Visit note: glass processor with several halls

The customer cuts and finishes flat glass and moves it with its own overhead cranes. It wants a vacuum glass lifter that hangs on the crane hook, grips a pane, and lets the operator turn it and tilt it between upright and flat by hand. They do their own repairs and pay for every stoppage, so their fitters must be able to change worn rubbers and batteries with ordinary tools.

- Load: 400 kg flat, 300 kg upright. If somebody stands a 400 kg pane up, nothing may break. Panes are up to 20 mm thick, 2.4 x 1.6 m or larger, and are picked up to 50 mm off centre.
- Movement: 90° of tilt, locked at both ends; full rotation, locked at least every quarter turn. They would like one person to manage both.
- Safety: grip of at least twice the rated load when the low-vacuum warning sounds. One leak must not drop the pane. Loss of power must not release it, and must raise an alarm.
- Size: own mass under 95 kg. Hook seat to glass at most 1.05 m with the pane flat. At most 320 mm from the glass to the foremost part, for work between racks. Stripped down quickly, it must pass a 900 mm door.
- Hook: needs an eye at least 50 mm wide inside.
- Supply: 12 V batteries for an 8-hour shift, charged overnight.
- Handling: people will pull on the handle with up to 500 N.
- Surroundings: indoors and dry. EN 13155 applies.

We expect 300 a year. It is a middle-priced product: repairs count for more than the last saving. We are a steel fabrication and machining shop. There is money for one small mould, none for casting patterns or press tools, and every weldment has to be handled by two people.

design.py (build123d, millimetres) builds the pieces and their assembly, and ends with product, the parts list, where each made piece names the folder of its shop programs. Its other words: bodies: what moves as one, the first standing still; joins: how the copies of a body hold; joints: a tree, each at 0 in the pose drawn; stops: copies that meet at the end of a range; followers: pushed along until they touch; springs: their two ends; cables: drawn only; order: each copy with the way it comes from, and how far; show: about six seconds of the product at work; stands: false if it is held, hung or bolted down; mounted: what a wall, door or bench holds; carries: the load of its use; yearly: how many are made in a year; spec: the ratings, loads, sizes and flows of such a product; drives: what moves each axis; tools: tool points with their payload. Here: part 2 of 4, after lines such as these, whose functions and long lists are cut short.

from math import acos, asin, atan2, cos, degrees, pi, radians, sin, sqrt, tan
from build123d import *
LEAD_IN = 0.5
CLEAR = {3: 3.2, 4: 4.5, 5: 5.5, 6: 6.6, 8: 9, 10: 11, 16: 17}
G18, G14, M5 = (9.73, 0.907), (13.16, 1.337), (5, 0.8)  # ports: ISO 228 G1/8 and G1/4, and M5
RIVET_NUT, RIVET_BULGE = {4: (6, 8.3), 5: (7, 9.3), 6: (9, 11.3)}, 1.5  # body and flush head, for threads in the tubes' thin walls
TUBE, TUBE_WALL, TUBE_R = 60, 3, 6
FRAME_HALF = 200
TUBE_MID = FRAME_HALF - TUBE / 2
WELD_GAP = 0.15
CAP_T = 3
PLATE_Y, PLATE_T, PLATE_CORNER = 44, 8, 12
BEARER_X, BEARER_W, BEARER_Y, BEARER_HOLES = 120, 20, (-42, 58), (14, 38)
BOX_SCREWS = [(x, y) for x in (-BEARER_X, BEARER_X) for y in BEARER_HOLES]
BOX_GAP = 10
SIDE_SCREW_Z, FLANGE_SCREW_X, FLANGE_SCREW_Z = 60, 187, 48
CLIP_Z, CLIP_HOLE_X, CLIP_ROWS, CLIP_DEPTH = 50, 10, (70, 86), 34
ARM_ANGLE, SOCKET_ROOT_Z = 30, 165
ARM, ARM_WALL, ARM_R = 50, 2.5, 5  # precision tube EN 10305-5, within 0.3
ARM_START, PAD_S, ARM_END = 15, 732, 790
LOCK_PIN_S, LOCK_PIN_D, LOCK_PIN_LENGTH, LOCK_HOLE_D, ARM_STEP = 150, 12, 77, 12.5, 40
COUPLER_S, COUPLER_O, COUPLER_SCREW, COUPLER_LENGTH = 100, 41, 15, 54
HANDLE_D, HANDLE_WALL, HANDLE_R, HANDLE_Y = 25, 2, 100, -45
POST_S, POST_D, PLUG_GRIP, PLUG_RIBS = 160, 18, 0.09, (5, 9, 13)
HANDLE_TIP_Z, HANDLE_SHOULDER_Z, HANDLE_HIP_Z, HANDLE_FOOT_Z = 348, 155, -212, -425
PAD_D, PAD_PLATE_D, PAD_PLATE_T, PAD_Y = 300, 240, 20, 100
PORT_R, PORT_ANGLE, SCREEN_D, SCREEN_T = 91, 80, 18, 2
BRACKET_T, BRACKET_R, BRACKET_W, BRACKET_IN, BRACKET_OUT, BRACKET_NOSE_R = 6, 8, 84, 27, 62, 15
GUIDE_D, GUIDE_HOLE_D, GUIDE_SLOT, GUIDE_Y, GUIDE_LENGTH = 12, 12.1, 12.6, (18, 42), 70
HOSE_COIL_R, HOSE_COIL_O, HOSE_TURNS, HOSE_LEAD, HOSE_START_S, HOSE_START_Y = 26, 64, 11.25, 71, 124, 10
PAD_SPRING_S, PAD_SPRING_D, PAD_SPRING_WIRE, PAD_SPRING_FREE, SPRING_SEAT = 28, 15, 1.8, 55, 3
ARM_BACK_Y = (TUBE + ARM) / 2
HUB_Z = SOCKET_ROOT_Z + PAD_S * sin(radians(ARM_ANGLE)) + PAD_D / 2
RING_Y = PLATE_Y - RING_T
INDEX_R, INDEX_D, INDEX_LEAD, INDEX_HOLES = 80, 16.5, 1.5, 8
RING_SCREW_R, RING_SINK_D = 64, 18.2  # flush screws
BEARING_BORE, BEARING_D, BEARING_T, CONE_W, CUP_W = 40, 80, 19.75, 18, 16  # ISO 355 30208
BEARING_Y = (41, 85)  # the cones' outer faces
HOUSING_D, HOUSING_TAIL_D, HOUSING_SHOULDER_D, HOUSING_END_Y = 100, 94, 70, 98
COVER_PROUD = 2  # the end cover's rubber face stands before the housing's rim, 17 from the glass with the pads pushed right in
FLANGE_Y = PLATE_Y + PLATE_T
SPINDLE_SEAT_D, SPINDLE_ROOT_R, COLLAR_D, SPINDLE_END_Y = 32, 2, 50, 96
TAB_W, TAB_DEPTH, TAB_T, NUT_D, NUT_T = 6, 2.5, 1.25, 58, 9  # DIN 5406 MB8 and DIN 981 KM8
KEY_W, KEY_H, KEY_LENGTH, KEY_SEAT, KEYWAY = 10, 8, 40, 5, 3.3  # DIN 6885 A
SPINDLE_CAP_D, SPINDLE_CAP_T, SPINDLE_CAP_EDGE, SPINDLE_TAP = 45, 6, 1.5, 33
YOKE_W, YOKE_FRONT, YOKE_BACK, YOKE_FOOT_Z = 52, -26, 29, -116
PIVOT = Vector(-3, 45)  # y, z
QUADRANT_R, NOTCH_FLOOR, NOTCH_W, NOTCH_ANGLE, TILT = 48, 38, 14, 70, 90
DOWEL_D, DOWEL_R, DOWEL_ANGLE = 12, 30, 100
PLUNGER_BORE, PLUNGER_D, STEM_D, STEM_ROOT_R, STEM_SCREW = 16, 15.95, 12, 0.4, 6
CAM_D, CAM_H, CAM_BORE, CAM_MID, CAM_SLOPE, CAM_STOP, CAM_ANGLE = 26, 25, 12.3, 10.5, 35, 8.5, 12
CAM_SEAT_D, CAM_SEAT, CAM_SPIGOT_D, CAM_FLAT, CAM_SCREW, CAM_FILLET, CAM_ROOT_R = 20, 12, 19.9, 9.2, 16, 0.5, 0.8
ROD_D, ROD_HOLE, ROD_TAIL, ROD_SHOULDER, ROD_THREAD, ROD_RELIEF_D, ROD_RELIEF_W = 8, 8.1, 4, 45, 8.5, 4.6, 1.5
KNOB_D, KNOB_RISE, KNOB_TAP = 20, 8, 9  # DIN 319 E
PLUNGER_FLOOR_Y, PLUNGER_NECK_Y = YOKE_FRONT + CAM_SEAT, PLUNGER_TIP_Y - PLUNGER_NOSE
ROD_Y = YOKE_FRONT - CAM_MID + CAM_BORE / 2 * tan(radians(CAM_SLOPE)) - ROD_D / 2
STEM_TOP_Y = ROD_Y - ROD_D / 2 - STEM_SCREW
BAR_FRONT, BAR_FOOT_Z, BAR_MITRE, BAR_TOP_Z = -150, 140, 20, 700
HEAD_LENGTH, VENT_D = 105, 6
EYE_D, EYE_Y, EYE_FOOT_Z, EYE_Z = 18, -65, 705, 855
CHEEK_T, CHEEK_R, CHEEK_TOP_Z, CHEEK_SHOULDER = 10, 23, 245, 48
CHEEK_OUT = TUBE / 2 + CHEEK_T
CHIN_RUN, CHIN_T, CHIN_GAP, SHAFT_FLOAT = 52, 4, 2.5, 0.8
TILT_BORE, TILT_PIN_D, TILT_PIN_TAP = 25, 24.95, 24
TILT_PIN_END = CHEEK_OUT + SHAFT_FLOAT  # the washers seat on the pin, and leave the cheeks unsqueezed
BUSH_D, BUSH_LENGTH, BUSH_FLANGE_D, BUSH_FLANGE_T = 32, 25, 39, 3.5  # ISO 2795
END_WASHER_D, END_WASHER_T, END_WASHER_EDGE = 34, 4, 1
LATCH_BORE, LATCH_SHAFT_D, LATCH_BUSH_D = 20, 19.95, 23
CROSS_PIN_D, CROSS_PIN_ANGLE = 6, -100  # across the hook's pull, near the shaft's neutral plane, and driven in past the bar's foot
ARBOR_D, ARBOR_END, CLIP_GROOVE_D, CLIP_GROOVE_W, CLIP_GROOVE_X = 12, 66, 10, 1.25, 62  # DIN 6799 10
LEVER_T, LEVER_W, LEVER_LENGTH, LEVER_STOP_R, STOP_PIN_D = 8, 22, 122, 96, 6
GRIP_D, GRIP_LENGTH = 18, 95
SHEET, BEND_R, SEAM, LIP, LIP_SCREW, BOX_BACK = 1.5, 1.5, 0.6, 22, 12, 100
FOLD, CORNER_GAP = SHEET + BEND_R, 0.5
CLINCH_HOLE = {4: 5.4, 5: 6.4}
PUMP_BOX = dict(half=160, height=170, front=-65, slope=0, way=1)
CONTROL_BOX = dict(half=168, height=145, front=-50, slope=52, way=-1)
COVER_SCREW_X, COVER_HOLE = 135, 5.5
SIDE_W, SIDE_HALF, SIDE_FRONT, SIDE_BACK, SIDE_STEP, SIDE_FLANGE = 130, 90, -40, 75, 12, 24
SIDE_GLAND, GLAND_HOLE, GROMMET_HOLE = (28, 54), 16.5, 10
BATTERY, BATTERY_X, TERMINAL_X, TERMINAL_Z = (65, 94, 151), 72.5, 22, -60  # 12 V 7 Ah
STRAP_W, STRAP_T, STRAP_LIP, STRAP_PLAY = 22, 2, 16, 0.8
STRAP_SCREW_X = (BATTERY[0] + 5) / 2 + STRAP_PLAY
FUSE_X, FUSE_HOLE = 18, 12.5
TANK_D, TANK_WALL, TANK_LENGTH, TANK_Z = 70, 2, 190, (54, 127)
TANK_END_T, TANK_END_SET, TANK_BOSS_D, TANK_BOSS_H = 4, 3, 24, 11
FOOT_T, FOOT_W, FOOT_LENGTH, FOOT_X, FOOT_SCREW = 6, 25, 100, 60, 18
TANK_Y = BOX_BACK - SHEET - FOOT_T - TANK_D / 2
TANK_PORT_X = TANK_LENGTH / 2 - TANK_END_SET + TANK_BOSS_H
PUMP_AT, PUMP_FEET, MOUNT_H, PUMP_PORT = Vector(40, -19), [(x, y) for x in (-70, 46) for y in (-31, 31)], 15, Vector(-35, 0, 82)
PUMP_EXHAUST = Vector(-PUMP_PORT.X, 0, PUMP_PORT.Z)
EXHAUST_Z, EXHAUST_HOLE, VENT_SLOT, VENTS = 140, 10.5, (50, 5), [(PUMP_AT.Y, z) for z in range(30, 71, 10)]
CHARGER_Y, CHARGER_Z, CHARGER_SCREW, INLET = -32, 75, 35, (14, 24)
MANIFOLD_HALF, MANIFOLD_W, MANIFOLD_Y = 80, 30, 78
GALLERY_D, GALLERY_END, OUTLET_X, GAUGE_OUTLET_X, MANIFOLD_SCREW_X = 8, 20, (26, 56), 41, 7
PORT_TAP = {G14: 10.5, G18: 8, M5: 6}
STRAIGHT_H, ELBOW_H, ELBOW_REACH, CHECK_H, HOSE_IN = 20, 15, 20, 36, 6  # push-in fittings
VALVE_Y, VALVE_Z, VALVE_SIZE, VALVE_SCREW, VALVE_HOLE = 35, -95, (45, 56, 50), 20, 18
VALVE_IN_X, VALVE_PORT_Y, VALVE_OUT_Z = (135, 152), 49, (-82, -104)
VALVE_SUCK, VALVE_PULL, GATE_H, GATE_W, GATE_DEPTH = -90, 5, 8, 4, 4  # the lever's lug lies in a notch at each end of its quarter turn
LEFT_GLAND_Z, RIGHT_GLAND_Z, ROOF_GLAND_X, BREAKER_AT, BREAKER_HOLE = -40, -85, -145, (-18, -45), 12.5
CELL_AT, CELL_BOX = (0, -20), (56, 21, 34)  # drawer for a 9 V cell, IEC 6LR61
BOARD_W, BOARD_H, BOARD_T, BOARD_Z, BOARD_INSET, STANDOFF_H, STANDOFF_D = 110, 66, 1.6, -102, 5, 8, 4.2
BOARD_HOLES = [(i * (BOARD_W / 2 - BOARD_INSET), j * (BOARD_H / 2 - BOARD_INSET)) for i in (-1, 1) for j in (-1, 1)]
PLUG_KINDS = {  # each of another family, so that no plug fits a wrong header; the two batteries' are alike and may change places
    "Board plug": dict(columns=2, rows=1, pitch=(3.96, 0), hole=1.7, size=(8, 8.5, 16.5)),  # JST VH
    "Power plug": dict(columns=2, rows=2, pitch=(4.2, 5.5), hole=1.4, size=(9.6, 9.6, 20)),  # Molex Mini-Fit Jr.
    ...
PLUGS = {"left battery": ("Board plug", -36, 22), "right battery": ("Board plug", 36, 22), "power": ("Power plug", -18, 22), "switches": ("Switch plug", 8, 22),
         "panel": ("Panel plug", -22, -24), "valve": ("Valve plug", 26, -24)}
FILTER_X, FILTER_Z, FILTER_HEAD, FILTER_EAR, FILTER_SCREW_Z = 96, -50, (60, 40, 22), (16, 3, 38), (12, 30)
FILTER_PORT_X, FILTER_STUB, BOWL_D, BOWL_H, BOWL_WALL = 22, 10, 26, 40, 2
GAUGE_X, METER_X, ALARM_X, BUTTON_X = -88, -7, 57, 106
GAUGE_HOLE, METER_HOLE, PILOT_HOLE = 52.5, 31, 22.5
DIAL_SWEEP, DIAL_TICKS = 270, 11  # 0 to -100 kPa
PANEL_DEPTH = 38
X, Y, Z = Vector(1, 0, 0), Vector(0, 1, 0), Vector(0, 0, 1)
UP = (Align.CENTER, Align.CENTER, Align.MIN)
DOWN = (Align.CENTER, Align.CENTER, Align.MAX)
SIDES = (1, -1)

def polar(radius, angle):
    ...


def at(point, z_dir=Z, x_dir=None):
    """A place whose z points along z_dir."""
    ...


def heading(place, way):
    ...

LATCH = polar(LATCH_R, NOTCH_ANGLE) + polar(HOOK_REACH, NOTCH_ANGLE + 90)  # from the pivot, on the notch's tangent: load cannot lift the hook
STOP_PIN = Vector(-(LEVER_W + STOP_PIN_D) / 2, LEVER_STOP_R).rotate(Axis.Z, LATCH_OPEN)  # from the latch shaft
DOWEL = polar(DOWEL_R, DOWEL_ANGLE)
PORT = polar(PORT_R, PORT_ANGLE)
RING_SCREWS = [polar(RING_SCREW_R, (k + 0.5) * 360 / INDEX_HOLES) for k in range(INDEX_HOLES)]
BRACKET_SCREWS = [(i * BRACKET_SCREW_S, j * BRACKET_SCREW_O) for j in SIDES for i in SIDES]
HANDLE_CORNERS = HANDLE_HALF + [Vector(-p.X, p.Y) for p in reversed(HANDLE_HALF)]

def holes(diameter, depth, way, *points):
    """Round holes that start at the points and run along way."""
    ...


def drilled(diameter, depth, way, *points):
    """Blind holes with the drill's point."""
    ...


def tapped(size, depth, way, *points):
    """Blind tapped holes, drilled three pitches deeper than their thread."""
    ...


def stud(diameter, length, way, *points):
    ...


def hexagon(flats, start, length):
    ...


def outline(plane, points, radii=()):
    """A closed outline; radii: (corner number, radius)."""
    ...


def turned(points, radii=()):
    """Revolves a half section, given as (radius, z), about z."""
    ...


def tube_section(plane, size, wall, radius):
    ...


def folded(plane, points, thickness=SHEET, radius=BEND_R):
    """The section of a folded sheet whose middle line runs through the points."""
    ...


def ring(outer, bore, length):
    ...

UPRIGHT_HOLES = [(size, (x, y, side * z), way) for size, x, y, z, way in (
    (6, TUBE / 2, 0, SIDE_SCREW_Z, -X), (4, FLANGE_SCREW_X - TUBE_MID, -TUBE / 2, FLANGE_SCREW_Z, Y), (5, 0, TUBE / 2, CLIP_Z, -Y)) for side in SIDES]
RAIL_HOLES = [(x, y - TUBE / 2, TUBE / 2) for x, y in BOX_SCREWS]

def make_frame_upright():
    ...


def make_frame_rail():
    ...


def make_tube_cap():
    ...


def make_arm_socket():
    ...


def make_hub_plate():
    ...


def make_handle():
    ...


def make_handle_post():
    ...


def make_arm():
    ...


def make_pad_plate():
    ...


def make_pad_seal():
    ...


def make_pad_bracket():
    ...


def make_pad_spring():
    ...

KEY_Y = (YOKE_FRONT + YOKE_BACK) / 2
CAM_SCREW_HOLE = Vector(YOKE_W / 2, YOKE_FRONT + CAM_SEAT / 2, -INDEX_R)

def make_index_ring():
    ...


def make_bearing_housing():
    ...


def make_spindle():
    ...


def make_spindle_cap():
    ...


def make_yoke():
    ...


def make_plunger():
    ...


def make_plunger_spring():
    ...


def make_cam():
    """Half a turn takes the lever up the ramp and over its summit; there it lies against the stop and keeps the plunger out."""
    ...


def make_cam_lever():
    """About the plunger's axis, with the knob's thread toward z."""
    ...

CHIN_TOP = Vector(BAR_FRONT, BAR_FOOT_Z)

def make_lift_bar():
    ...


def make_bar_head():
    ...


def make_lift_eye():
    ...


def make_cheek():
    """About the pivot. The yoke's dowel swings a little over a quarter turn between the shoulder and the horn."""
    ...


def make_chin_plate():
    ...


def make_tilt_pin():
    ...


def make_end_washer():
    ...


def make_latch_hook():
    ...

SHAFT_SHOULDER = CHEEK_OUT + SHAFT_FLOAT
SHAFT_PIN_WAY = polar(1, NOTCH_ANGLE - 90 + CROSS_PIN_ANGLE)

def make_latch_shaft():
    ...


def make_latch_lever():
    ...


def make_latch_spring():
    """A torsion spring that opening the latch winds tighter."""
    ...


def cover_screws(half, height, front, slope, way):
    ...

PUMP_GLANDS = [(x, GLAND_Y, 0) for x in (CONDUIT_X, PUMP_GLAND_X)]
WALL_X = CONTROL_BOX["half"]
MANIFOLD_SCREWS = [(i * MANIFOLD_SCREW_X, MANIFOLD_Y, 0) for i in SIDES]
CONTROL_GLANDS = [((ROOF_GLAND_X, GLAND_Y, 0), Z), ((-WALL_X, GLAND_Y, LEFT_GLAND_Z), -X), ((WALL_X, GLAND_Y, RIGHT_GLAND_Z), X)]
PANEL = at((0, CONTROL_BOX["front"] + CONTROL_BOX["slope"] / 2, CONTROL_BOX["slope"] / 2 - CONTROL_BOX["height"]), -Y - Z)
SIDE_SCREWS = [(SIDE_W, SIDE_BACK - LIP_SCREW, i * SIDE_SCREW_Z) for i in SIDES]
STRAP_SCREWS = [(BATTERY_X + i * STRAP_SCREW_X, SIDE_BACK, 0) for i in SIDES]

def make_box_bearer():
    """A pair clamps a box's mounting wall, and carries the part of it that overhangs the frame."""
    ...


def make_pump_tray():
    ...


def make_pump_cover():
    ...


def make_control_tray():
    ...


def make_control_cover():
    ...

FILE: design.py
def make_battery_tray():
    t, wide = SHEET / 2, SIDE_W - SHEET
    root, edge, rim, step = SIDE_BACK - FOLD - SHEET, SIDE_FRONT + SHEET + SEAM, wide - SEAM, SIDE_STEP + SHEET + SEAM
    wall = [(0, root), (0, SEAM), (step, SEAM), (step, edge), (rim, edge), (rim, root)]
    with BuildPart() as part:
        extrude(folded(Plane.XY, [(t, SEAM), (t, SIDE_BACK - t), (wide - t, SIDE_BACK - t), (wide - t, SIDE_BACK - LIP)]), SIDE_HALF - FOLD, both=True)
        extrude(folded(Plane.YZ.offset(FOLD), [(root, t - SIDE_HALF), (SIDE_BACK - t, t - SIDE_HALF), (SIDE_BACK - t, SIDE_HALF - t), (root, SIDE_HALF - t)]), wide - 2 * FOLD, dir=X)
        for side in SIDES:
            extrude(outline(Plane.XY.offset(side * SIDE_HALF), wall, [(2, FOLD), (3, BEND_R), (4, BEND_R)]), SHEET, dir=Z * -side)
            holes(GLAND_HOLE, SHEET, Z * -side, (*SIDE_GLAND, side * SIDE_HALF))
            holes(CLEAR[6], SHEET, X, (0, TUBE / 2, side * SIDE_SCREW_Z))
        holes(CLINCH_HOLE[4], 2 * SHEET, -X, *SIDE_SCREWS)
        holes(CLINCH_HOLE[5], SHEET, -Y, *STRAP_SCREWS)
        holes(FUSE_HOLE, SHEET, -Y, (FUSE_X, SIDE_BACK, 0))
    return part.part


def make_battery_cover():
    t = SHEET / 2
    with BuildPart() as part:
        section = [(-SIDE_FLANGE, -t), (SIDE_STEP + t, -t), (SIDE_STEP + t, SIDE_FRONT + t), (SIDE_W - t, SIDE_FRONT + t), (SIDE_W - t, SIDE_BACK)]
        extrude(folded(Plane.XY, section), SIDE_HALF, both=True)
        holes(COVER_HOLE, SHEET, -Y, *[(FLANGE_SCREW_X - FRAME_HALF, 0, i * FLANGE_SCREW_Z) for i in SIDES])
        holes(COVER_HOLE, SHEET, -X, *SIDE_SCREWS)
    return part.part


def make_battery_strap():
    """Its two screws clamp the battery to the tray's back; they and its lips also shut it in."""
    t, end = STRAP_T / 2, BATTERY[2] / 2 + STRAP_PLAY + STRAP_T / 2
    with BuildPart() as part:
        extrude(folded(Plane.YZ, [(-end, -STRAP_LIP), (-end, t), (end, t), (end, -STRAP_LIP)], STRAP_T, STRAP_T), STRAP_W / 2, both=True)
        with BuildSketch():
            SlotCenterToCenter(2 * STRAP_SCREW_X, STRAP_W)
        extrude(amount=STRAP_T)
        holes(CLEAR[5], STRAP_T, Z, *[(i * STRAP_SCREW_X, 0) for i in SIDES])
    return part.part


# ---- Vacuum and electrics

TANK_END_D = TANK_D - 2 * (TANK_WALL + WELD_GAP)
MANIFOLD_PORTS = [(thread, Vector(side * x, y * MANIFOLD_W / 2, z * MANIFOLD_W / 2), Vector(side * (x == MANIFOLD_HALF), y, z)) for thread, y, z, xs in (
    (G14, -1, 0, OUTLET_X), (G18, 0, 1, OUTLET_X), (M5, 0, -1, [GAUGE_OUTLET_X]), (G14, 0, 0, [MANIFOLD_HALF])) for side in (-1, 1) for x in xs]  # switches, pads, gauge, inlets
MANIFOLD_TAP, PORT_DEPTH = 11, 14


def port_drill(thread):
    return round((thread[0] - thread[1]) * 10) / 10


def make_tank_tube():
    return ring(TANK_D, TANK_D - 2 * TANK_WALL, TANK_LENGTH)


def make_tank_end():
    disc, boss = TANK_END_D / 2, TANK_BOSS_D / 2
    with BuildPart() as part:
        turned([(G14[0] / 2, -TANK_END_T), (disc, -TANK_END_T), (disc, 0), (boss, 0), (boss, TANK_BOSS_H - LEAD_IN), (boss - LEAD_IN, TANK_BOSS_H), (G14[0] / 2, TANK_BOSS_H)])
    return part.part


def make_tank_foot():
    with BuildPart() as part:
        with BuildSketch():
            RectangleRounded(FOOT_W, FOOT_LENGTH, 3)
        extrude(amount=FOOT_T)
        holes(5, FOOT_T, Z, *[(0, i * FOOT_SCREW) for i in SIDES])
    return part.part


def make_manifold():
    """Two separate galleries, one from each end, each for a diagonal pair of pads."""
    with BuildPart() as part:
        Box(2 * MANIFOLD_HALF, MANIFOLD_W, MANIFOLD_W)
        for side in SIDES:
            drilled(GALLERY_D, MANIFOLD_HALF - GALLERY_END, X * -side, (side * MANIFOLD_HALF, 0, 0))
        for thread, point, out in MANIFOLD_PORTS:
            holes(thread[0], PORT_TAP[thread], -out, point)
            drilled(port_drill(thread), PORT_DEPTH, -out, point)
        tapped(5, MANIFOLD_TAP, -Z, *[(x, 0, MANIFOLD_W / 2) for x, _, _ in MANIFOLD_SCREWS])
    return part.part


def plug_pins(name):
    """Where a plug's pins lie on the board, in the order of their numbers."""
    kind, x, y = PLUGS[name]
    columns, rows, (across, down) = (PLUG_KINDS[kind][key] for key in ("columns", "rows", "pitch"))
    return [(x + (column - (columns - 1) / 2) * across, y - (row - (rows - 1) / 2) * down) for row in range(rows) for column in range(columns)]


def make_relay_board():
    with BuildPart() as part:
        Box(BOARD_W, BOARD_H, BOARD_T, align=UP)
        holes(CLEAR[3], BOARD_T, Z, *BOARD_HOLES)
        for name, (kind, _, _) in PLUGS.items():
            holes(PLUG_KINDS[kind]["hole"], BOARD_T, Z, *plug_pins(name))
    return part.part


# ---- Bought parts

HEADS = {"ISO4762": {4: (7, 4), 5: (8.5, 5), 6: (10, 6), 8: (13, 8), 10: (16, 10), 16: (24, 16)}, "ISO7380": {5: (9.5, 2.75), 6: (10.5, 3.3)}, "ISO7045": {3: (5.6, 2.4), 4: (8, 3.1)}}


def screw(standard, size, length):
    head, high = HEADS[standard][size]
    crown = [(head / 2, 0.9 * high), (0.45 * head, high)] if standard == "ISO4762" else [(head / 2, 0.3 * high), (0.3 * head, high)]
    with BuildPart() as part:
        turned([(0, -length), (size / 2, -length), (size / 2, 0), (head / 2, 0), *crown, (0, high)])
        with BuildSketch(Plane.XY.offset(high)):
            RegularPolygon(0.36 * size, 6, major_radius=False)
        extrude(amount=-high / 2, mode=Mode.SUBTRACT)
    return part.part


def make_ring_screw():
    with BuildPart() as part:
        turned([(0, -30), (4, -30), (4, -4.96), (8.96, 0), (0, 0)])
        with BuildSketch():
            RegularPolygon(2.5, 6, major_radius=False)
        extrude(amount=-3, mode=Mode.SUBTRACT)
    return part.part


def set_screw(size, length):
    with BuildPart() as part:
        turned([(0, -length), (0.38 * size, -length), (size / 2, 0.12 * size - length), (size / 2, 0), (0, 0)])
        with BuildSketch():
            RegularPolygon(size / 4, 6, major_radius=False)
        extrude(amount=-0.45 * size, mode=Mode.SUBTRACT)
    return part.part


def rivet_nut(size, wall):
    """As set."""
    (body, head), bore, back = (d / 2 for d in RIVET_NUT[size]), size / 2 + 0.3, -wall - RIVET_BULGE
    with BuildPart() as part:
        turned([(bore, 0), (head, 0), (body, body - head), (body, -wall), (head, -wall), (head, back), (body, back), (body, back - size), (size / 2, back - size), (size / 2, back), (bore, back)])
    return part.part


def make_knob():
    with BuildPart() as part:
        with Locations((0, 0, KNOB_RISE)):
            Sphere(KNOB_D / 2)
        split(bisect_by=Plane.XY)
        holes(6, KNOB_TAP + 1, Z, (0, 0, 0))
    return part.part


def nut(flats, bore, high):
    with BuildPart() as part:
        hexagon(flats, 0, high)
        holes(bore, high, Z, (0, 0, 0))
    return part.part


def make_guide_nut():
    with BuildPart() as part:
        hexagon(16, 0, 8.4)
        stud(15, 11.4, Z, (0, 0, 0))
        holes(10, 11.4, Z, (0, 0, 0))
    return part.part


def make_guide_bolt():
    with BuildPart() as part:
        stud(18, 9, Z, (0, 0, 0))
        stud(GUIDE_D, GUIDE_LENGTH, -Z, (0, 0, 0))
        stud(10, GUIDE_LENGTH + 16, -Z, (0, 0, 0))
        with BuildSketch(Plane.XY.offset(9)):
            RegularPolygon(3, 6, major_radius=False)
        extrude(amount=-5, mode=Mode.SUBTRACT)
    return part.part


def spring_pin(diameter, length):
    """ISO 8752, as it sits in its hole."""
    with BuildPart() as part:
        Cylinder(diameter / 2, length, align=UP)
        chamfer(part.edges().filter_by(GeomType.CIRCLE), diameter / 12)
        holes(0.6 * diameter, length, Z, (0, 0, 0))
        Box(diameter, diameter / 12, length, align=(Align.MIN, Align.CENTER, Align.MIN), mode=Mode.SUBTRACT)
    return part.part


def clinch_nut(size, body):
    with BuildPart() as part:
        turned([(size / 2, -0.9), (CLINCH_HOLE[size] / 2, -0.9), (CLINCH_HOLE[size] / 2, 0), (body / 2, 0), (body / 2, 2), (size / 2, 2)])
    return part.part


def make_e_clip():
    with BuildPart() as part:
        add(ring(20, CLIP_GROOVE_D, 1.2))
        Box(20, 0.8 * CLIP_GROOVE_D, 3, align=(Align.MIN, Align.CENTER, Align.CENTER), mode=Mode.SUBTRACT)
    return part.part


def make_lock_pin():
    with BuildPart() as part:  # without the two balls that catch behind the socket's far wall, and their button
        turned([(0, -LOCK_PIN_LENGTH), (LOCK_PIN_D / 2 - 1.5, -LOCK_PIN_LENGTH), (LOCK_PIN_D / 2, 2 - LOCK_PIN_LENGTH), (LOCK_PIN_D / 2, 0), (9, 0), (9, 9), (8, 10), (0, 10)])
        with Locations((0, 0, 18)):
            Torus(12, 1.2, rotation=(90, 0, 0))
    return part.part


def make_arm_plug():
    bore = ARM - 2 * ARM_WALL
    with BuildPart() as part:
        with BuildSketch():
            RectangleRounded(ARM, ARM, ARM_R)
        extrude(amount=2)
        extrude(tube_section(Plane.XY, bore - 4, 1.5, 2), -PLUG_RIBS[-1])
        for depth in PLUG_RIBS:  # the ribs, as the tube bends them back
            extrude(tube_section(Plane.XY.offset(-depth), bore + PLUG_GRIP, 2.4, ARM_R - ARM_WALL + PLUG_GRIP / 2), 1.5)
    return part.part


def make_handle_plug():
    with BuildPart() as part:
        stud(HANDLE_D, 4, Z, (0, 0, 0))
        fillet(part.edges().sort_by(Axis.Z)[-1], 3.5)
        stud(HANDLE_D - 4 * HANDLE_WALL, PLUG_RIBS[-1], -Z, (0, 0, 0))
        stud(HANDLE_D - 2 * HANDLE_WALL + PLUG_GRIP, 1.5, Z, *[(0, 0, -depth) for depth in PLUG_RIBS])  # the ribs, as the tube bends them back
        holes(HANDLE_D - 6 * HANDLE_WALL, PLUG_RIBS[-1], -Z, (0, 0, 0))
    return part.part


def make_pad_screen():
    with BuildPart() as part:
        Cylinder(SCREEN_D / 2 - 0.1, SCREEN_T, align=UP)
        holes(2, SCREEN_T, Z, (0, 0), *[polar(4, 60 * k) for k in range(6)])
    return part.part


def make_bearing_cone():
    """With its rollers and cage; the large face is z = 0."""
    with BuildPart() as part:
        turned([(BEARING_BORE / 2 + 1, 0), (28, 0), (28, 2), (36.3, BEARING_T - CUP_W), (32.7, CONE_W), (BEARING_BORE / 2, CONE_W), (BEARING_BORE / 2, 1)])
    return part.part


def make_bearing_cup():
    with BuildPart() as part:
        turned([(36.4, BEARING_T - CUP_W), (BEARING_D / 2, BEARING_T - CUP_W), (BEARING_D / 2, BEARING_T - 1), (BEARING_D / 2 - 1, BEARING_T), (32.35, BEARING_T)])
    return part.part


def make_lip_seal():
    rim, lip = BEARING_D / 2, COLLAR_D / 2
    with BuildPart() as part:
        turned([(lip + 1.5, 0), (rim, 0), (rim, 8), (rim - 2, 8), (rim - 2, 2), (lip + 3, 2), (lip + 2.5, 6), (lip, 5.5), (lip, 4.5)])
    return part.part


def make_end_cover():
    with BuildPart() as part:
        Cylinder(BEARING_D / 2, 10, align=DOWN)
        holes(BEARING_D - 4, 8, Z, (0, 0, -10))
    return part.part


def make_tab_washer():
    with BuildPart() as part:
        add(ring(NUT_D + 4, BEARING_BORE + 0.2, TAB_T))
        with Locations((0, BEARING_BORE / 2, 0)):
            Box(TAB_W - 0.3, 2 * TAB_DEPTH - 0.4, TAB_T, align=UP)
        with Locations((NUT_D / 2 - 1, 0, 0)):  # of its ring of tabs, only the one that is bent into the nut's slot after setting
            Box(TAB_T, TAB_W - 0.3, NUT_T / 2 + TAB_T, align=UP)
    return part.part


def make_spindle_nut():
    with BuildPart() as part:
        turned([(BEARING_BORE / 2, 0), (25, 0), (NUT_D / 2, 2), (NUT_D / 2, NUT_T), (BEARING_BORE / 2, NUT_T)])
        with PolarLocations(NUT_D / 2, 4):
            Box(5, TAB_W, NUT_T, align=UP, mode=Mode.SUBTRACT)
    return part.part


def make_key():
    with BuildPart() as part:
        with BuildSketch():
            SlotOverall(KEY_LENGTH, KEY_W)
        extrude(amount=KEY_H)
    return part.part


def make_tilt_bush():
    with BuildPart() as part:
        stud(BUSH_FLANGE_D, BUSH_FLANGE_T, Z, (0, 0, 0))
        stud(BUSH_D, BUSH_LENGTH - BUSH_FLANGE_T, -Z, (0, 0, 0))
        holes(TILT_BORE, BUSH_LENGTH, -Z, (0, 0, BUSH_FLANGE_T))
    return part.part


def make_latch_grip():
    with BuildPart() as part:
        stud(GRIP_D, GRIP_LENGTH, Z, (0, 0, 0))
        fillet(part.edges().sort_by(Axis.Z)[-1], 6)
        stud(8, LEVER_T, -Z, (0, 0, 0))
    return part.part


FITTING_THREAD = {G14: 8, G18: 6, M5: 4}
FITTING_HEX = {G14: 17, G18: 13, M5: 8}


def hose_port(hose, way, mouth, length):
    """A push-in socket whose mouth lies at the point and opens along way."""
    stud(hose + 5, length, -Vector(way), mouth)
    holes(hose + 0.2, HOSE_IN, -Vector(way), mouth)


def fitting(thread, hose, elbow=0):
    """A push-in fitting; an elbow of that height opens along x."""
    bore = min(hose, thread[0]) - 3
    with BuildPart() as part:
        stud(thread[0], FITTING_THREAD[thread], -Z, (0, 0, 0))
        hexagon(FITTING_HEX[thread], 0, max(elbow - 10, 5))
        if elbow:
            stud(hose + 6, elbow + hose / 2 + 3, Z, (0, 0, 0))
            hose_port(hose, X, (ELBOW_REACH, 0, elbow), ELBOW_REACH)
            holes(bore, ELBOW_REACH, X, (0, 0, elbow))
        else:
            hose_port(hose, Z, (0, 0, STRAIGHT_H), STRAIGHT_H - 5)
        holes(bore + 0.2, FITTING_THREAD[thread] + (elbow or STRAIGHT_H), Z, (0, 0, -FITTING_THREAD[thread]))
    return part.part


BRANCH_H, BRANCH_GAP = 34, 6


def make_pump_branch():
    with BuildPart() as part:
        stud(G18[0], FITTING_THREAD[G18], -Z, (0, 0, 0))
        hexagon(FITTING_HEX[G18], 0, 6)
        with BuildSketch(Plane.XY.offset(6)):
            SlotCenterToCenter(2 * BRANCH_GAP, 12)
        extrude(amount=10)
        for side in SIDES:
            hose_port(6, Z, (side * BRANCH_GAP, 0, BRANCH_H), BRANCH_H - 16)
            holes(4, BRANCH_H - 11, Z, (side * BRANCH_GAP, 0, 11))
        holes(5, 2 * BRANCH_GAP, X, (-BRANCH_GAP, 0, 11))
        holes(4.5, 17, Z, (0, 0, -FITTING_THREAD[G18]))
    return part.part


def make_coupler():
    """Along z, on a saddle at y = 0."""
    rise = COUPLER_O - TUBE / 2
    with BuildPart() as part:
        Box(2 * COUPLER_SCREW + 12, 2, 16, align=(Align.CENTER, Align.MIN, Align.CENTER))
        Box(12, rise, 16, align=(Align.CENTER, Align.MIN, Align.CENTER))
        stud(17, COUPLER_LENGTH - 20, Z, (0, rise, 10 - COUPLER_LENGTH / 2))
        for side in SIDES:
            hose_port(8, Z * side, (0, rise, side * COUPLER_LENGTH / 2), 10)
            holes(CLEAR[4], 2, Y, (side * COUPLER_SCREW, 0, 0))
        holes(6, COUPLER_LENGTH, Z, (0, rise, -COUPLER_LENGTH / 2))
    return part.part


FILTER_AXIS_Y = MANIFOLD_Y - FLANGE_Y
FILTER_MOUTHS = [Vector(side * FILTER_PORT_X, FILTER_AXIS_Y, -FILTER_HEAD[2] - FILTER_STUB) for side in (-1, 1)]


def make_filter():
    """The head, against the plate at y = 0; its two ports open downward, beside the bowl."""
    with BuildPart() as part:
        Box(*FILTER_HEAD, align=(Align.CENTER, Align.MIN, Align.MAX))
        Box(*FILTER_EAR, align=(Align.CENTER, Align.MIN, Align.MIN))
        holes(CLEAR[4], FILTER_EAR[1], Y, *[(0, 0, z) for z in FILTER_SCREW_Z])
        for mouth, way in zip(FILTER_MOUTHS, (X, -X)):
            hose_port(6, -Z, mouth, FILTER_STUB)
            holes(4, 24, Z, mouth)
            holes(3.8, FILTER_PORT_X, way, mouth + Z * 21)
        holes(BOWL_D - 2 * BOWL_WALL, 15, Z, (0, FILTER_AXIS_Y, -FILTER_HEAD[2]))
    return part.part


def make_filter_bowl():
    r = BOWL_D / 2
    with BuildPart() as part:  # without its thread, gasket and element
        turned([(0, -BOWL_H), (r, -BOWL_H), (r, 0), (r - BOWL_WALL, 0), (r - BOWL_WALL, BOWL_WALL - BOWL_H), (0, BOWL_WALL - BOWL_H)], [(1, 6), (4, 6 - BOWL_WALL)])
    return part.part


SWITCH_TERMINALS = [(i * 5, 0, 48) for i in SIDES]


def make_vacuum_switch():
    """Round, with its terminals on the end, so that it may stop at any angle when it is screwed tight."""
    with BuildPart() as part:
        stud(G14[0], FITTING_THREAD[G14], -Z, (0, 0, 0))
        hexagon(22, 0, 14)
        stud(21, 28, Z, (0, 0, 14))
        stud(4, 6, -Z, *SWITCH_TERMINALS)
        holes(3, 3, -Z, (0, 0, 42))  # setting screw
    return part.part


PUMP_TERMINALS = [(-112, i * 10, 34) for i in SIDES]


def make_pump():
    with BuildPart() as part:
        with BuildSketch():
            with Locations(((PUMP_FEET[0][0] + PUMP_FEET[-1][0]) / 2, 0)):
                RectangleRounded(130, 76, 6)
        extrude(amount=3)
        Box(56, 56, 70, align=UP)
        stud(50, 80, -X, (-28, 0, 34))
        stud(5, 4, X, *PUMP_TERMINALS)
        with BuildSketch(Plane.XY.offset(70)):
            RectangleRounded(70, 70, 14)
        extrude(amount=24)
        stud(7, 3, Z, *[(i * 26, j * 26, 94) for i in SIDES for j in SIDES])
        holes(G18[0], 8, X, PUMP_PORT)
        holes(G18[0], 8, -X, PUMP_EXHAUST)
        holes(CLEAR[4], 3, Z, *PUMP_FEET)
    return part.part


def make_silencer():
    with BuildPart() as part:
        stud(G18[0], FITTING_THREAD[G18], -Z, (0, 0, 0))
        hexagon(FITTING_HEX[G18], 0, 4)
        turned([(0, 4), (5.5, 4), (4, 18), (0, 18)])
        holes(5, 20, Z, (0, 0, -FITTING_THREAD[G18]))
    return part.part


def make_exhaust_union():
    with BuildPart() as part:
        hexagon(FITTING_HEX[G18], 0, 9)
        hose_port(6, Z, (0, 0, STRAIGHT_H), STRAIGHT_H - 9)
        holes(G18[0], FITTING_THREAD[G18], Z, (0, 0, 0))
        holes(4, STRAIGHT_H, Z, (0, 0, 0))
    return part.part


def make_pump_mount():
    with BuildPart() as part:
        Cylinder(7.5, MOUNT_H, align=UP)
        holes(4, 6, Z, (0, 0, 0))
        holes(4, 6, -Z, (0, 0, MOUNT_H))
    return part.part


CHARGER_H = 28
CHARGER_TERMINALS = [(20, -38 + i * 3, CHARGER_H / 2) for i in SIDES]


def make_charger():
    """Against the wall at z = 0, with its IEC 60320 C8 inlet through it."""
    with BuildPart() as part:
        with BuildSketch():
            RectangleRounded(40, 2 * CHARGER_SCREW + 20, 4)
        extrude(amount=CHARGER_H)
        Box(*INLET, 3, align=DOWN)
        with BuildSketch(Plane.XY.offset(-3)):
            SlotOverall(20, 10, rotation=90)
        extrude(amount=14, mode=Mode.SUBTRACT)
        holes(4, 9, Z, *[(0, i * CHARGER_SCREW) for i in SIDES])
    return part.part


def make_inlet_cap():
    with BuildPart() as part:
        with BuildSketch():
            RectangleRounded(INLET[0] + 2, INLET[1] + 2, 3)
        extrude(amount=2)
        with BuildSketch():
            SlotOverall(20 + PLUG_GRIP, 10 + PLUG_GRIP, rotation=90)
        extrude(amount=-8)
    return part.part


def make_battery():
    """On its base at y = 0, terminals toward -y."""
    with BuildPart() as part:
        Box(*BATTERY, align=(Align.CENTER, Align.MAX, Align.CENTER))
        fillet(part.edges(), 3)
        with Locations(*[(i * TERMINAL_X, -BATTERY[1], TERMINAL_Z) for i in SIDES]):
            Box(6.3, 6, 10, align=(Align.CENTER, Align.MAX, Align.CENTER))
    return part.part


VALVE_STUB = 10
VALVE_BACK = -VALVE_SIZE[0]
VALVE_INLETS = [Vector(x - WALL_X + SHEET, VALVE_PORT_Y - VALVE_Y, VALVE_SIZE[2] / 2 + VALVE_STUB) for x in VALVE_IN_X]
VALVE_OUTLETS = [Vector(VALVE_BACK - VALVE_STUB, VALVE_PORT_Y - VALVE_Y, z - VALVE_Z) for z in VALVE_OUT_Z]
VALVE_VENTS = [Vector(VALVE_BACK / 2, -VALVE_SIZE[1] / 2, z - VALVE_Z) for z in VALVE_OUT_Z]
LIMIT_SWITCHES = [Vector(VALVE_BACK + 2, y, -VALVE_SIZE[2] / 2) for y in (20, 6)]  # one lets the pump run, the other arms the warning
VALVE_TERMINALS = [[switch + Vector(0, i * 3, -6) for i in SIDES] for switch in LIMIT_SWITCHES]


def make_valve():
    """Against the wall at x = 0. Each half joins its pads to its tank or to its vent."""
    with BuildPart() as part:
        Box(*VALVE_SIZE, align=(Align.MAX, Align.CENTER, Align.CENTER))
        stud(VALVE_HOLE - 1, GATE_H, X, (0, 0, 0))
        for mouth in VALVE_INLETS:
            hose_port(6, Z, mouth, VALVE_STUB)
        for mouth in VALVE_OUTLETS:
            hose_port(6, -X, mouth, VALVE_STUB)
        holes(G18[0], 8, Y, *VALVE_VENTS)
        with Locations(*LIMIT_SWITCHES):
            Box(28, 11, 11, align=(Align.MIN, Align.CENTER, Align.MAX))
        holes(10.1, 24 + GATE_H, -X, (GATE_H, 0, 0))
        holes(14.1, VALVE_PULL + 4, X, (-20, 0, 0))
        with Locations(*[Pos(GATE_H, 0, 0) * Rot(turn, 0, 0) for turn in (0, VALVE_SUCK)]):
            Box(GATE_DEPTH, GATE_W + 0.2, VALVE_HOLE, align=(Align.MAX, Align.CENTER, Align.MAX), mode=Mode.SUBTRACT)
        holes(5, 12, -X, *[(0, i * VALVE_SCREW, 0) for i in SIDES])
    return part.part


def make_valve_lever():
    """A spring inside the valve draws it into the notches; it turns only while it is pulled."""
    with BuildPart() as part:
        stud(10, 24 + GATE_H, X, (-23, 0, 0))
        stud(14, 4, X, (-20, 0, 0))
        stud(24, 16, X, (GATE_H + 0.2, 0, 0))
        with Locations((GATE_H - GATE_DEPTH + 0.2, 0, 0)):
            Box(GATE_DEPTH, GATE_W, VALVE_HOLE / 2, align=(Align.MIN, Align.CENTER, Align.MAX))
        stud(8, 55, -Z, (17, 0, 0))
        stud(15, 18, -Z, (17, 0, -52))
    return part.part


def panel_clips(hole):
    """Two barbs that catch behind a panel."""
    for side in SIDES:
        extrude(outline(Plane.XZ, [(side * (hole / 2 + x), z) for x, z in ((-1, -SHEET), (0.5, -SHEET), (-0.2, -8), (-1, -8))]), 4, both=True)


CELL_TERMINALS = [(20 + i * 3, -CELL_BOX[1] / 2, 6 - CELL_BOX[2]) for i in SIDES]


def make_cell_holder():
    with BuildPart() as part:  # holder, drawer and cell as one piece
        Box(*CELL_BOX, align=DOWN)
        with BuildSketch():
            RectangleRounded(CELL_BOX[0] + 6, CELL_BOX[1] + 6, 2)
        extrude(amount=2)
        Box(CELL_BOX[0] - 4, CELL_BOX[1] - 2, 4, align=UP)
        with Locations((0, 0, 4)):  # finger notch
            Box(14, 4, 2, align=DOWN, mode=Mode.SUBTRACT)
        panel_clips(CELL_BOX[0] + 0.4)
    return part.part


def panel_terminals(count):
    return [(polar(6, 360 * k / count) - Z * (PANEL_DEPTH + 5)) for k in range(count)]


def panel_unit(neck, bezel, height, edge, terminals):
    with BuildPart() as part:
        stud(bezel, height, Z, (0, 0, 0))
        fillet(part.edges().sort_by(Axis.Z)[-1], edge)
        stud(neck, 14, -Z, (0, 0, 0))
        stud(neck - 2, PANEL_DEPTH, -Z, (0, 0, 0))
        stud(4, 5, Z, *panel_terminals(terminals))
    return part.part


METER_TERMINALS = [Vector(i * 3, -8, -PANEL_DEPTH) for i in SIDES]


def make_meter():
    with BuildPart() as part:
        Box(35, 35, 8, align=UP)
        with Locations((0, 4, 8)):
            Box(26, 16, 1, align=DOWN, mode=Mode.SUBTRACT)
        stud(5, 1, Z, *[(i * 9, -10, 8) for i in (-1, 0, 1)])
        Box(METER_HOLE - 0.4, METER_HOLE - 0.4, PANEL_DEPTH, align=DOWN)
        panel_clips(METER_HOLE)
    return part.part


def make_alarm():
    return panel_unit(22, 29, 15, 5, 2)


def make_main_switch():
    with BuildPart() as part:
        add(panel_unit(22, 29, 11, 1.5, 4))
        holes(23, 3, -Z, (0, 0, 11))
        stud(21, 5, Z, (0, 0, 8))
    return part.part


GAUGE_PORTS = [Vector(i * 10, 0, -PANEL_DEPTH - 8) for i in (-1, 1)]


def make_gauge():
    """Two Bourdon tubes behind one dial, with a needle for each circuit; it needs no supply."""
    zero = 90 + DIAL_SWEEP / 2
    with BuildPart() as part:
        stud(59, 7, Z, (0, 0, 0))
        fillet(part.edges().sort_by(Axis.Z)[-1], 2)
        stud(52, 14, -Z, (0, 0, 0))
        stud(50, PANEL_DEPTH, -Z, (0, 0, 0))
        holes(48, 3, -Z, (0, 0, 7))
        with BuildSketch(Plane.XY.offset(4)):
            with PolarLocations(20, DIAL_TICKS, zero, -DIAL_SWEEP, endpoint=True):
                Rectangle(5, 1)
        extrude(amount=-0.4, mode=Mode.SUBTRACT)
        for length, width, high in ((17, 3, 1), (21, 1.2, 2)):
            with Locations(Pos(0, 0, 4) * Rot(0, 0, zero)):
                Box(length, width, high, align=(Align.MIN, Align.CENTER, Align.MIN))
        stud(6, 2.5, Z, (0, 0, 4))
        for mouth in GAUGE_PORTS:
            hose_port(4, -Z, mouth, 8)
    return part.part


BREAKER_TERMINALS = [(i * 8, 0, -36) for i in SIDES]


def make_breaker():
    with BuildPart() as part:
        Box(28, 15, 30, align=DOWN)
        stud(12, 10, Z, (0, 0, 0))
        stud(7, 16, Z, (0, 0, 0))
        stud(4, 6, Z, *BREAKER_TERMINALS)
    return part.part


FUSE_END, FUSE_LUG = Vector(0, 0, -32), Vector(5, 0, SIDE_GLAND[1] - SIDE_BACK)


def make_fuse_holder():
    """Its cap unscrews from outside. The battery's wire goes to the end, the load's to the lug at the side."""
    with BuildPart() as part:
        stud(15, 3, Z, (0, 0, 0))
        stud(12, 9, Z, (0, 0, 0))
        stud(12, 12, -Z, (0, 0, 0))
        stud(7, 28, -Z, (0, 0, 0))
        stud(4, 6, Z, FUSE_END)
        with Locations((0, 0, FUSE_LUG.Z)):
            Box(FUSE_LUG.X + 0.8, 2, 5, align=(Align.MIN, Align.CENTER, Align.CENTER))
    return part.part


GLAND_H = 25


def gland(bore):
    with BuildPart() as part:
        stud(16, 8, -Z, (0, 0, 0))
        hexagon(19, 0, 4)
        turned([(0, 4), (7.6, 4), (7.6, 6), (10.5, 6), (10.5, 19), (7.6, GLAND_H), (0, GLAND_H)])
        holes(bore, GLAND_H + 8, Z, (0, 0, -8))
    return part.part


def make_blanking_plug():
    with BuildPart() as part:
        stud(16, 8, -Z, (0, 0, 0))
        stud(21, 3, Z, (0, 0, 0))
    return part.part


def make_grommet():
    r = GROMMET_HOLE / 2
    with BuildPart() as part:
        turned([(3.3, -1.5), (r + 1, -1.5), (r + 1, 0), (r, 0), (r, SHEET), (r + 1.5, SHEET), (r + 1.5, SHEET + 1.5), (3.3, SHEET + 1.5)])
    return part.part


def make_hose_clip():
    with BuildPart() as part:
        Box(36, CLIP_DEPTH, 14, align=(Align.CENTER, Align.MIN, Align.CENTER))
        fillet(part.edges().filter_by(Axis.Z).group_by(Axis.Y)[-1], 5)
        holes(8.6, 14, Z, *[(i * CLIP_HOLE_X, y - TUBE, -7) for i in SIDES for y in CLIP_ROWS])
        holes(CLEAR[5], CLIP_DEPTH, Y, (0, 0, 0))
    return part.part


def make_cable_tie():
    with BuildPart() as part:
        add(ring(HANDLE_D + 2.6, HANDLE_D, 7.6))
        with Locations((HANDLE_D / 2 + 0.5, 0, 3.8)):
            Box(7, 9, 10, align=(Align.MIN, Align.CENTER, Align.CENTER))
    return part.part


def board_plug(kind):
    width, depth, height = PLUG_KINDS[kind]["size"]
    with BuildPart() as part:  # header and plug as one piece
        Box(width, depth, height, align=UP)
        with Locations((0, depth / 2, height / 4)):  # latch, which keys it
            Box(4, 3, 0.6 * height, align=UP)
    return part.part


# ---- Places

HUB = Pos(0, 0, HUB_Z)
SPINDLE_AXIS = HUB * at((0, 0, 0), Y)  # z along y, y down
TILT_AXIS = HUB * at((0, PIVOT.X, PIVOT.Y), X)  # z along x, x along y

LATCH_AXIS = TILT_AXIS * Pos(LATCH)
PLUNGER_AXIS = HUB * at((0, 0, -INDEX_R), Y) * Rot(0, 0, -CAM_ANGLE)
CAM, ROD = PLUNGER_AXIS * at(Z * YOKE_FRONT, -Z), PLUNGER_AXIS * at(Z * ROD_Y, X)
HALVES = [HUB, HUB * Rot(0, 180, 0)]  # right and left, or top and bottom
UPRIGHTS, RAILS = ([half * Pos(p) for half in HALVES] for p in ((TUBE_MID, TUBE / 2, 0), (0, TUBE / 2, TUBE_MID)))
FRAME_NUTS = {size: [upright * at(point, -way) for upright in UPRIGHTS for thread_size, point, way in UPRIGHT_HOLES if thread_size == size] for size in RIVET_NUT}
FRAME_NUTS[6] += [rail * Pos(point) for rail in RAILS for point in RAIL_HOLES]
CORNERS = [(1, 1), (-1, 1), (-1, -1), (1, -1)]
ARM_WAYS = [Vector(i * cos(radians(ARM_ANGLE)), 0, j * sin(radians(ARM_ANGLE))) for i, j in CORNERS]
ARMS = [HUB * at((i * FRAME_HALF, 0, j * SOCKET_ROOT_Z), -Y, way) for (i, j), way in zip(CORNERS, ARM_WAYS)]  # s, o, -y
ARM_SIDES = [heading(arm, Y) for arm in ARMS]
PADS = [arm * Pos(PAD_S, 0, -PAD_Y) for arm in ARMS]
SPRING_SCREWS = [arm * at((PAD_S + i * PAD_SPRING_S, 0, -ARM_BACK_Y), -Z) for arm in ARMS for i in SIDES]
PAD_ELBOW = Pos(PORT) * Rot(0, 0, HOSE_LEAD - 180)
HANDLE = HUB * at((0, HANDLE_Y, 0), -Y)
UPPER = HUB * Pos(0, 0, FRAME_HALF + BOX_GAP)
LOWER = HUB * Pos(0, 0, -FRAME_HALF - BOX_GAP)
MAIN_BOXES = [(UPPER, PUMP_BOX), (LOWER, CONTROL_BOX)]
SIDE_BOXES = [half * Pos(FRAME_HALF, 0, 0) for half in HALVES]
BATTERIES = [HUB * Pos(side * (FRAME_HALF + BATTERY_X), SIDE_BACK - SHEET, 0) for side in SIDES]
FUSES = [box * at((FUSE_X, SIDE_BACK, 0), Y) for box in SIDE_BOXES]
STRAP_Y = SIDE_BACK - SHEET - BATTERY[1]
TANKS = [UPPER * Pos(0, TANK_Y, z) for z in TANK_Z]
TANK_ELBOWS = [tank * at((TANK_PORT_X, 0, 0), X, way) for tank, way in zip(TANKS, (Vector(0, 0.3, -1).normalized(), -Z))]
CHECK_VALVES = [tank * at((-TANK_PORT_X, 0, 0), -X, -Y) for tank in TANKS]
PUMP = UPPER * Pos(PUMP_AT + Z * (SHEET + MOUNT_H))
BRANCH = PUMP * at(PUMP_PORT, -X, Z)
EXHAUST, EXHAUST_UNION = PUMP * at(PUMP_EXHAUST, X), UPPER * at((PUMP_BOX["half"] - SHEET, PUMP_AT.Y, EXHAUST_Z), -X)
CHARGER = UPPER * at((SHEET - PUMP_BOX["half"], CHARGER_Y, CHARGER_Z), X)
MANIFOLD = LOWER * Pos(0, MANIFOLD_Y, -SHEET - MANIFOLD_W / 2)
SWITCHES, PAD_OUTLETS, GAUGE_OUTLETS = ([MANIFOLD * at(point, out) for _, point, out in MANIFOLD_PORTS[a:b]] for a, b in ((0, 4), (4, 8), (8, 10)))
INLET_ELBOWS = [MANIFOLD * at(point, out, Z) for _, point, out in MANIFOLD_PORTS[10:]]
FILTERS = [HUB * Pos(side * FILTER_X, FLANGE_Y, FILTER_Z) for side in (-1, 1)]
CELL = LOWER * at((WALL_X, *CELL_AT), X)
VALVE = LOWER * Pos(WALL_X - SHEET, VALVE_Y, VALVE_Z)
BREAKER = LOWER * at((WALL_X - SHEET, *BREAKER_AT), X)
BOARD = LOWER * at((0, BOX_BACK - STANDOFF_H, BOARD_Z), -Y)
PLUG_PLACES = {kind: [BOARD * Pos(x, y, BOARD_T) for piece, x, y in PLUGS.values() if piece == kind] for kind in PLUG_KINDS}
METER, GAUGE, ALARM, BUTTON = (LOWER * PANEL * Pos(x, 0, 0) for x in (METER_X, GAUGE_X, ALARM_X, BUTTON_X))
SIDE_GLANDS = [box * at((*SIDE_GLAND, side * SIDE_HALF), Z * side) for box, side in ((SIDE_BOXES[0], -1), (SIDE_BOXES[1], 1), (SIDE_BOXES[1], -1), (SIDE_BOXES[0], 1))]
CONDUIT_GLANDS = [UPPER * at(PUMP_GLANDS[0], -Z), SIDE_GLANDS[2]]
LEAD_GLANDS = [UPPER * at(PUMP_GLANDS[1], -Z), *[LOWER * at(point, out) for point, out in CONTROL_GLANDS], *SIDE_GLANDS[:2]]
ALL_GLANDS = [*CONDUIT_GLANDS, *LEAD_GLANDS, SIDE_GLANDS[3]]
COVER_FIXINGS = [box * at(point, -inward) for box, sizes in MAIN_BOXES for point, inward in cover_screws(**sizes)] + [box * at(point, X) for box in SIDE_BOXES for point in SIDE_SCREWS]
CLIPS = [half * Pos(TUBE_MID, TUBE, side * CLIP_Z) for half in HALVES for side in SIDES]
TIES = [HANDLE * at((0, HANDLE_FOOT_Z, 0), X, Y), HANDLE * at((HANDLE_CORNERS[4] + HANDLE_CORNERS[5]) / 2, HANDLE_CORNERS[4] - HANDLE_CORNERS[5], -Z)]
FLIP = Rot(180, 0, 0)


def copies(piece, places):
    return [place * piece for place in places]


if __name__ == "__main__":
    assembly = Compound(children=[
        HUB * Pos(0, BAR_FRONT + TUBE / 2, BAR_FOOT_Z) * make_lift_bar(),  # Lift bar-1
        HUB * Pos(0, BAR_FRONT, BAR_TOP_Z + TUBE / 2) * make_bar_head(),  # Bar head-1
        *copies(make_tube_cap(), [HUB * at((0, BAR_FRONT + y, BAR_TOP_Z + TUBE / 2), Y) for y in (0, HEAD_LENGTH - CAP_T)]),  # Tube cap
        HUB * at((0, EYE_Y, EYE_FOOT_Z), -Y) * make_lift_eye(),  # Lift eye-1
        *copies(make_cheek(), [TILT_AXIS * Pos(0, 0, x) for x in (TUBE / 2, -CHEEK_OUT)]),  # Cheek
        HUB * at((0, CHIN_TOP.X, CHIN_TOP.Y), Y + Z, -X) * Pos(0, -CHIN_GAP, 0) * make_chin_plate(),  # Chin plate-1
        *copies(ring(LATCH_BUSH_D, LATCH_BORE, CHEEK_T), [LATCH_AXIS * Pos(0, 0, x) for x in (TUBE / 2, -CHEEK_OUT)]),  # Latch bush
        LATCH_AXIS * Pos(STOP_PIN + Z * (TUBE / 2)) * spring_pin(STOP_PIN_D, 20),  # Stop pin-1
        LATCH_AXIS * Rot(0, 0, NOTCH_ANGLE - 90) * make_latch_hook(),  # Latch hook-1
        LATCH_AXIS * make_latch_shaft(),  # Latch shaft-1
        LATCH_AXIS * at(SHAFT_PIN_WAY * -16, SHAFT_PIN_WAY) * spring_pin(CROSS_PIN_D, 32),  # Cross pin-1
        LATCH_AXIS * Pos(0, 0, SHAFT_SHOULDER) * make_latch_lever(),  # Latch lever-1
        LATCH_AXIS * Pos(0, 0, SHAFT_SHOULDER + LEVER_T) * ring(18, 6.4, 1.6),  # Lever washer-1
        LATCH_AXIS * Pos(0, 0, SHAFT_SHOULDER + LEVER_T + 1.6) * screw("ISO4762", 6, 12),  # Lever screw-1
        LATCH_AXIS * Pos(0, LEVER_LENGTH, SHAFT_SHOULDER + LEVER_T) * make_latch_grip(),  # Latch grip-1
        LATCH_AXIS * make_latch_spring(),  # Latch spring-1
        LATCH_AXIS * Pos(0, 0, -CLIP_GROOVE_X - 1.22) * make_e_clip(),  # E-clip-1
        TILT_AXIS * make_tilt_pin(),  # Tilt pin-1
        *copies(make_end_washer(), [TILT_AXIS * at(Z * side * TILT_PIN_END, Z * side) for side in SIDES]),  # End washer
        *copies(screw("ISO4762", 10, 25), [TILT_AXIS * at(Z * side * (TILT_PIN_END + END_WASHER_T), Z * side) for side in SIDES]),  # Pivot screw
        HUB * make_yoke(),  # Yoke-1
        *copies(make_tilt_bush(), [TILT_AXIS * at(Z * side * (YOKE_W / 2), Z * side) for side in SIDES]),  # Tilt bush
        TILT_AXIS * Pos(DOWEL - Z * CHEEK_OUT) * spring_pin(DOWEL_D, 2 * CHEEK_OUT),  # Stop dowel-1
        PLUNGER_AXIS * make_plunger(),  # Plunger-1
        PLUNGER_AXIS * Pos(0, 0, PLUNGER_FLOOR_Y) * make_plunger_spring(),  # Plunger spring-1
        CAM * make_cam(),  # Cam-1
        HUB * at((CAM_FLAT + CAM_SCREW, CAM_SCREW_HOLE.Y, -INDEX_R), X) * set_screw(6, CAM_SCREW),  # Cam screw-1
        ROD * make_cam_lever(),  # Cam lever-1
        ROD * Pos(0, 0, ROD_SHOULDER) * make_knob(),  # Knob-1
        PLUNGER_AXIS * at(Z * STEM_TOP_Y, -Z) * set_screw(5, STEM_SCREW),  # Stem screw-1
        SPINDLE_AXIS * make_spindle(),  # Spindle-1
        SPINDLE_AXIS * at((0, SPINDLE_SEAT_D / 2 - KEY_SEAT, KEY_Y), Y, Z) * make_key(),  # Key-1
        HUB * at((0, YOKE_FRONT, 0), -Y) * make_spindle_cap(),  # Spindle cap-1
        HUB * at((0, YOKE_FRONT - SPINDLE_CAP_T, 0), -Y) * screw("ISO4762", 16, 35),  # Spindle screw-1
        *copies(make_bearing_cone(), [HUB * at((0, y, 0), Y * side) for y, side in zip(BEARING_Y, SIDES)]),  # Bearing cone
        *copies(make_bearing_cup(), [HUB * at((0, y, 0), Y * side) for y, side in zip(BEARING_Y, SIDES)]),  # Bearing cup
        SPINDLE_AXIS * Pos(0, 0, BEARING_Y[1]) * make_tab_washer(),  # Tab washer-1
        SPINDLE_AXIS * Pos(0, 0, BEARING_Y[1] + TAB_T) * make_spindle_nut(),  # Spindle nut-1
        SPINDLE_AXIS * Pos(0, 0, RING_Y + 1) * make_lip_seal(),  # Lip seal-1
        SPINDLE_AXIS * Pos(0, 0, HOUSING_END_Y + COVER_PROUD) * make_end_cover(),  # End cover-1
        SPINDLE_AXIS * make_bearing_housing(),  # Bearing housing-1
        SPINDLE_AXIS * Pos(0, 0, RING_Y) * make_index_ring(),  # Index ring-1
        *copies(make_ring_screw(), [SPINDLE_AXIS * Pos(p + Z * (RING_Y + RING_SINK_D / 2 - 8.96)) * FLIP for p in RING_SCREWS]),  # Ring screw
        SPINDLE_AXIS * Pos(0, 0, PLATE_Y) * make_hub_plate(),  # Hub plate-1
        *copies(make_frame_upright(), UPRIGHTS),  # Frame upright
        *copies(make_frame_rail(), RAILS),  # Frame rail
        *copies(rivet_nut(4, TUBE_WALL), FRAME_NUTS[4]),  # Rivet nut M4
        *copies(rivet_nut(5, TUBE_WALL), FRAME_NUTS[5]),  # Rivet nut M5
        *copies(rivet_nut(6, TUBE_WALL), FRAME_NUTS[6]),  # Rivet nut M6
        *copies(make_tube_cap(), [HUB * at((i * TUBE_MID, TUBE / 2, j * FRAME_HALF), Z * -j) for i, j in CORNERS]),  # Tube cap
        *copies(make_arm_socket(), [arm * Pos(0, 0, -TUBE / 2) * Rot(180 * (k % 2), 0, 0) for k, arm in enumerate(ARMS)]),  # Arm socket
        *copies(make_handle_post(), [arm * Pos(POST_S, 0, 0) for arm in ARMS]),  # Handle post
        HANDLE * make_handle(),  # Handle-1
        *copies(make_handle_plug(), [HANDLE * at(HANDLE_CORNERS[a], HANDLE_CORNERS[a] - HANDLE_CORNERS[b]) for a, b in ((0, 1), (-1, -2))]),  # Handle plug
        *copies(make_cable_tie(), TIES),  # Cable tie
        *copies(make_coupler(), [arm * Pos(COUPLER_S, TUBE / 2, -TUBE / 2) for arm in ARMS]),  # Coupler
        *copies(screw("ISO7045", 4, 6), [arm * at((COUPLER_S + i * COUPLER_SCREW, TUBE / 2 + 2, -TUBE / 2), Y) for arm in ARMS for i in SIDES]),  # Coupler screw
        *copies(make_hose_clip(), CLIPS),  # Hose clip
        *copies(screw("ISO4762", 5, 45), [clip * at((0, CLIP_DEPTH, 0), Y) for clip in CLIPS]),  # Clip screw
        *copies(make_arm(), [arm * Pos(ARM_START, 0, -TUBE / 2) for arm in ARMS]),  # Arm
        *copies(make_arm_plug(), [arm * at((ARM_END, 0, -TUBE / 2), X) for arm in ARMS]),  # Arm plug
        *copies(make_lock_pin(), [arm * at((LOCK_PIN_S, -TUBE / 2, -TUBE / 2), -Y, Z) for arm in ARMS]),  # Lock pin
        *copies(rivet_nut(6, ARM_WALL), SPRING_SCREWS),  # Arm rivet nut
        *copies(screw("ISO4762", 6, 12), SPRING_SCREWS),  # Spring screw
        *copies(make_guide_bolt(), [arm * at((PAD_S, -GUIDE_LENGTH / 2, -y), -Y) for arm in ARMS for y in GUIDE_Y]),  # Guide bolt
        *copies(ring(20, 10.5, 2), [arm * at((PAD_S, GUIDE_LENGTH / 2, -y), Y) for arm in ARMS for y in GUIDE_Y]),  # Guide washer
        *copies(make_guide_nut(), [arm * at((PAD_S, GUIDE_LENGTH / 2 + 2, -y), Y) for arm in ARMS for y in GUIDE_Y]),  # Guide nut
        *copies(make_pad_plate(), PADS),  # Pad plate
        *copies(make_pad_seal(), PADS),  # Pad seal
        *copies(make_pad_screen(), [pad * Pos(PORT - Z * PAD_PLATE_T) for pad in PADS]),  # Pad screen
        *copies(fitting(G14, 8, ELBOW_H), [pad * PAD_ELBOW for pad in PADS]),  # Pad elbow
        *copies(make_pad_bracket(), [pad * Rot(0, 0, turn) for pad in PADS for turn in (0, 180)]),  # Pad bracket
        *copies(screw("ISO4762", 8, 18), [pad * Pos(*p, BRACKET_T) for pad in PADS for p in BRACKET_SCREWS]),  # Bracket screw
        *copies(make_pad_spring(), [pad * Pos(i * PAD_SPRING_S, 0, -SPRING_SEAT) for pad in PADS for i in SIDES]),  # Pad spring
        UPPER * make_pump_tray(),  # Pump tray-1
        UPPER * make_pump_cover(),  # Pump cover-1
        LOWER * make_control_tray(),  # Control tray-1
        LOWER * make_control_cover(),  # Control cover-1
        *copies(make_battery_tray(), SIDE_BOXES),  # Battery tray
        *copies(make_battery_cover(), SIDE_BOXES),  # Battery cover
        *copies(make_box_bearer(), [half * Pos(x, 0, FRAME_HALF + z) for half in HALVES for z in (0, BOX_GAP + SHEET) for x in (-BEARER_X, BEARER_X)]),  # Box bearer
        *copies(screw("ISO4762", 6, 35), [half * Pos(*p, FRAME_HALF + 2 * BOX_GAP + SHEET) for half in HALVES for p in BOX_SCREWS]),  # Box screw
        *copies(screw("ISO7380", 6, 16), [box * at((SHEET, TUBE / 2, i * SIDE_SCREW_Z), X) for box in SIDE_BOXES for i in SIDES]),  # Tray screw
        *copies(clinch_nut(4, 7.9), [place * Pos(0, 0, -2 * SHEET) * FLIP for place in COVER_FIXINGS]),  # Cover nut
        *copies(screw("ISO7045", 4, 6), COVER_FIXINGS),  # Cover screw
        *copies(screw("ISO7045", 4, 12), [place * Pos(0, 0, SHEET) for place in FRAME_NUTS[4]]),  # Flange screw
        *copies(make_fuse_holder(), FUSES),  # Fuse holder
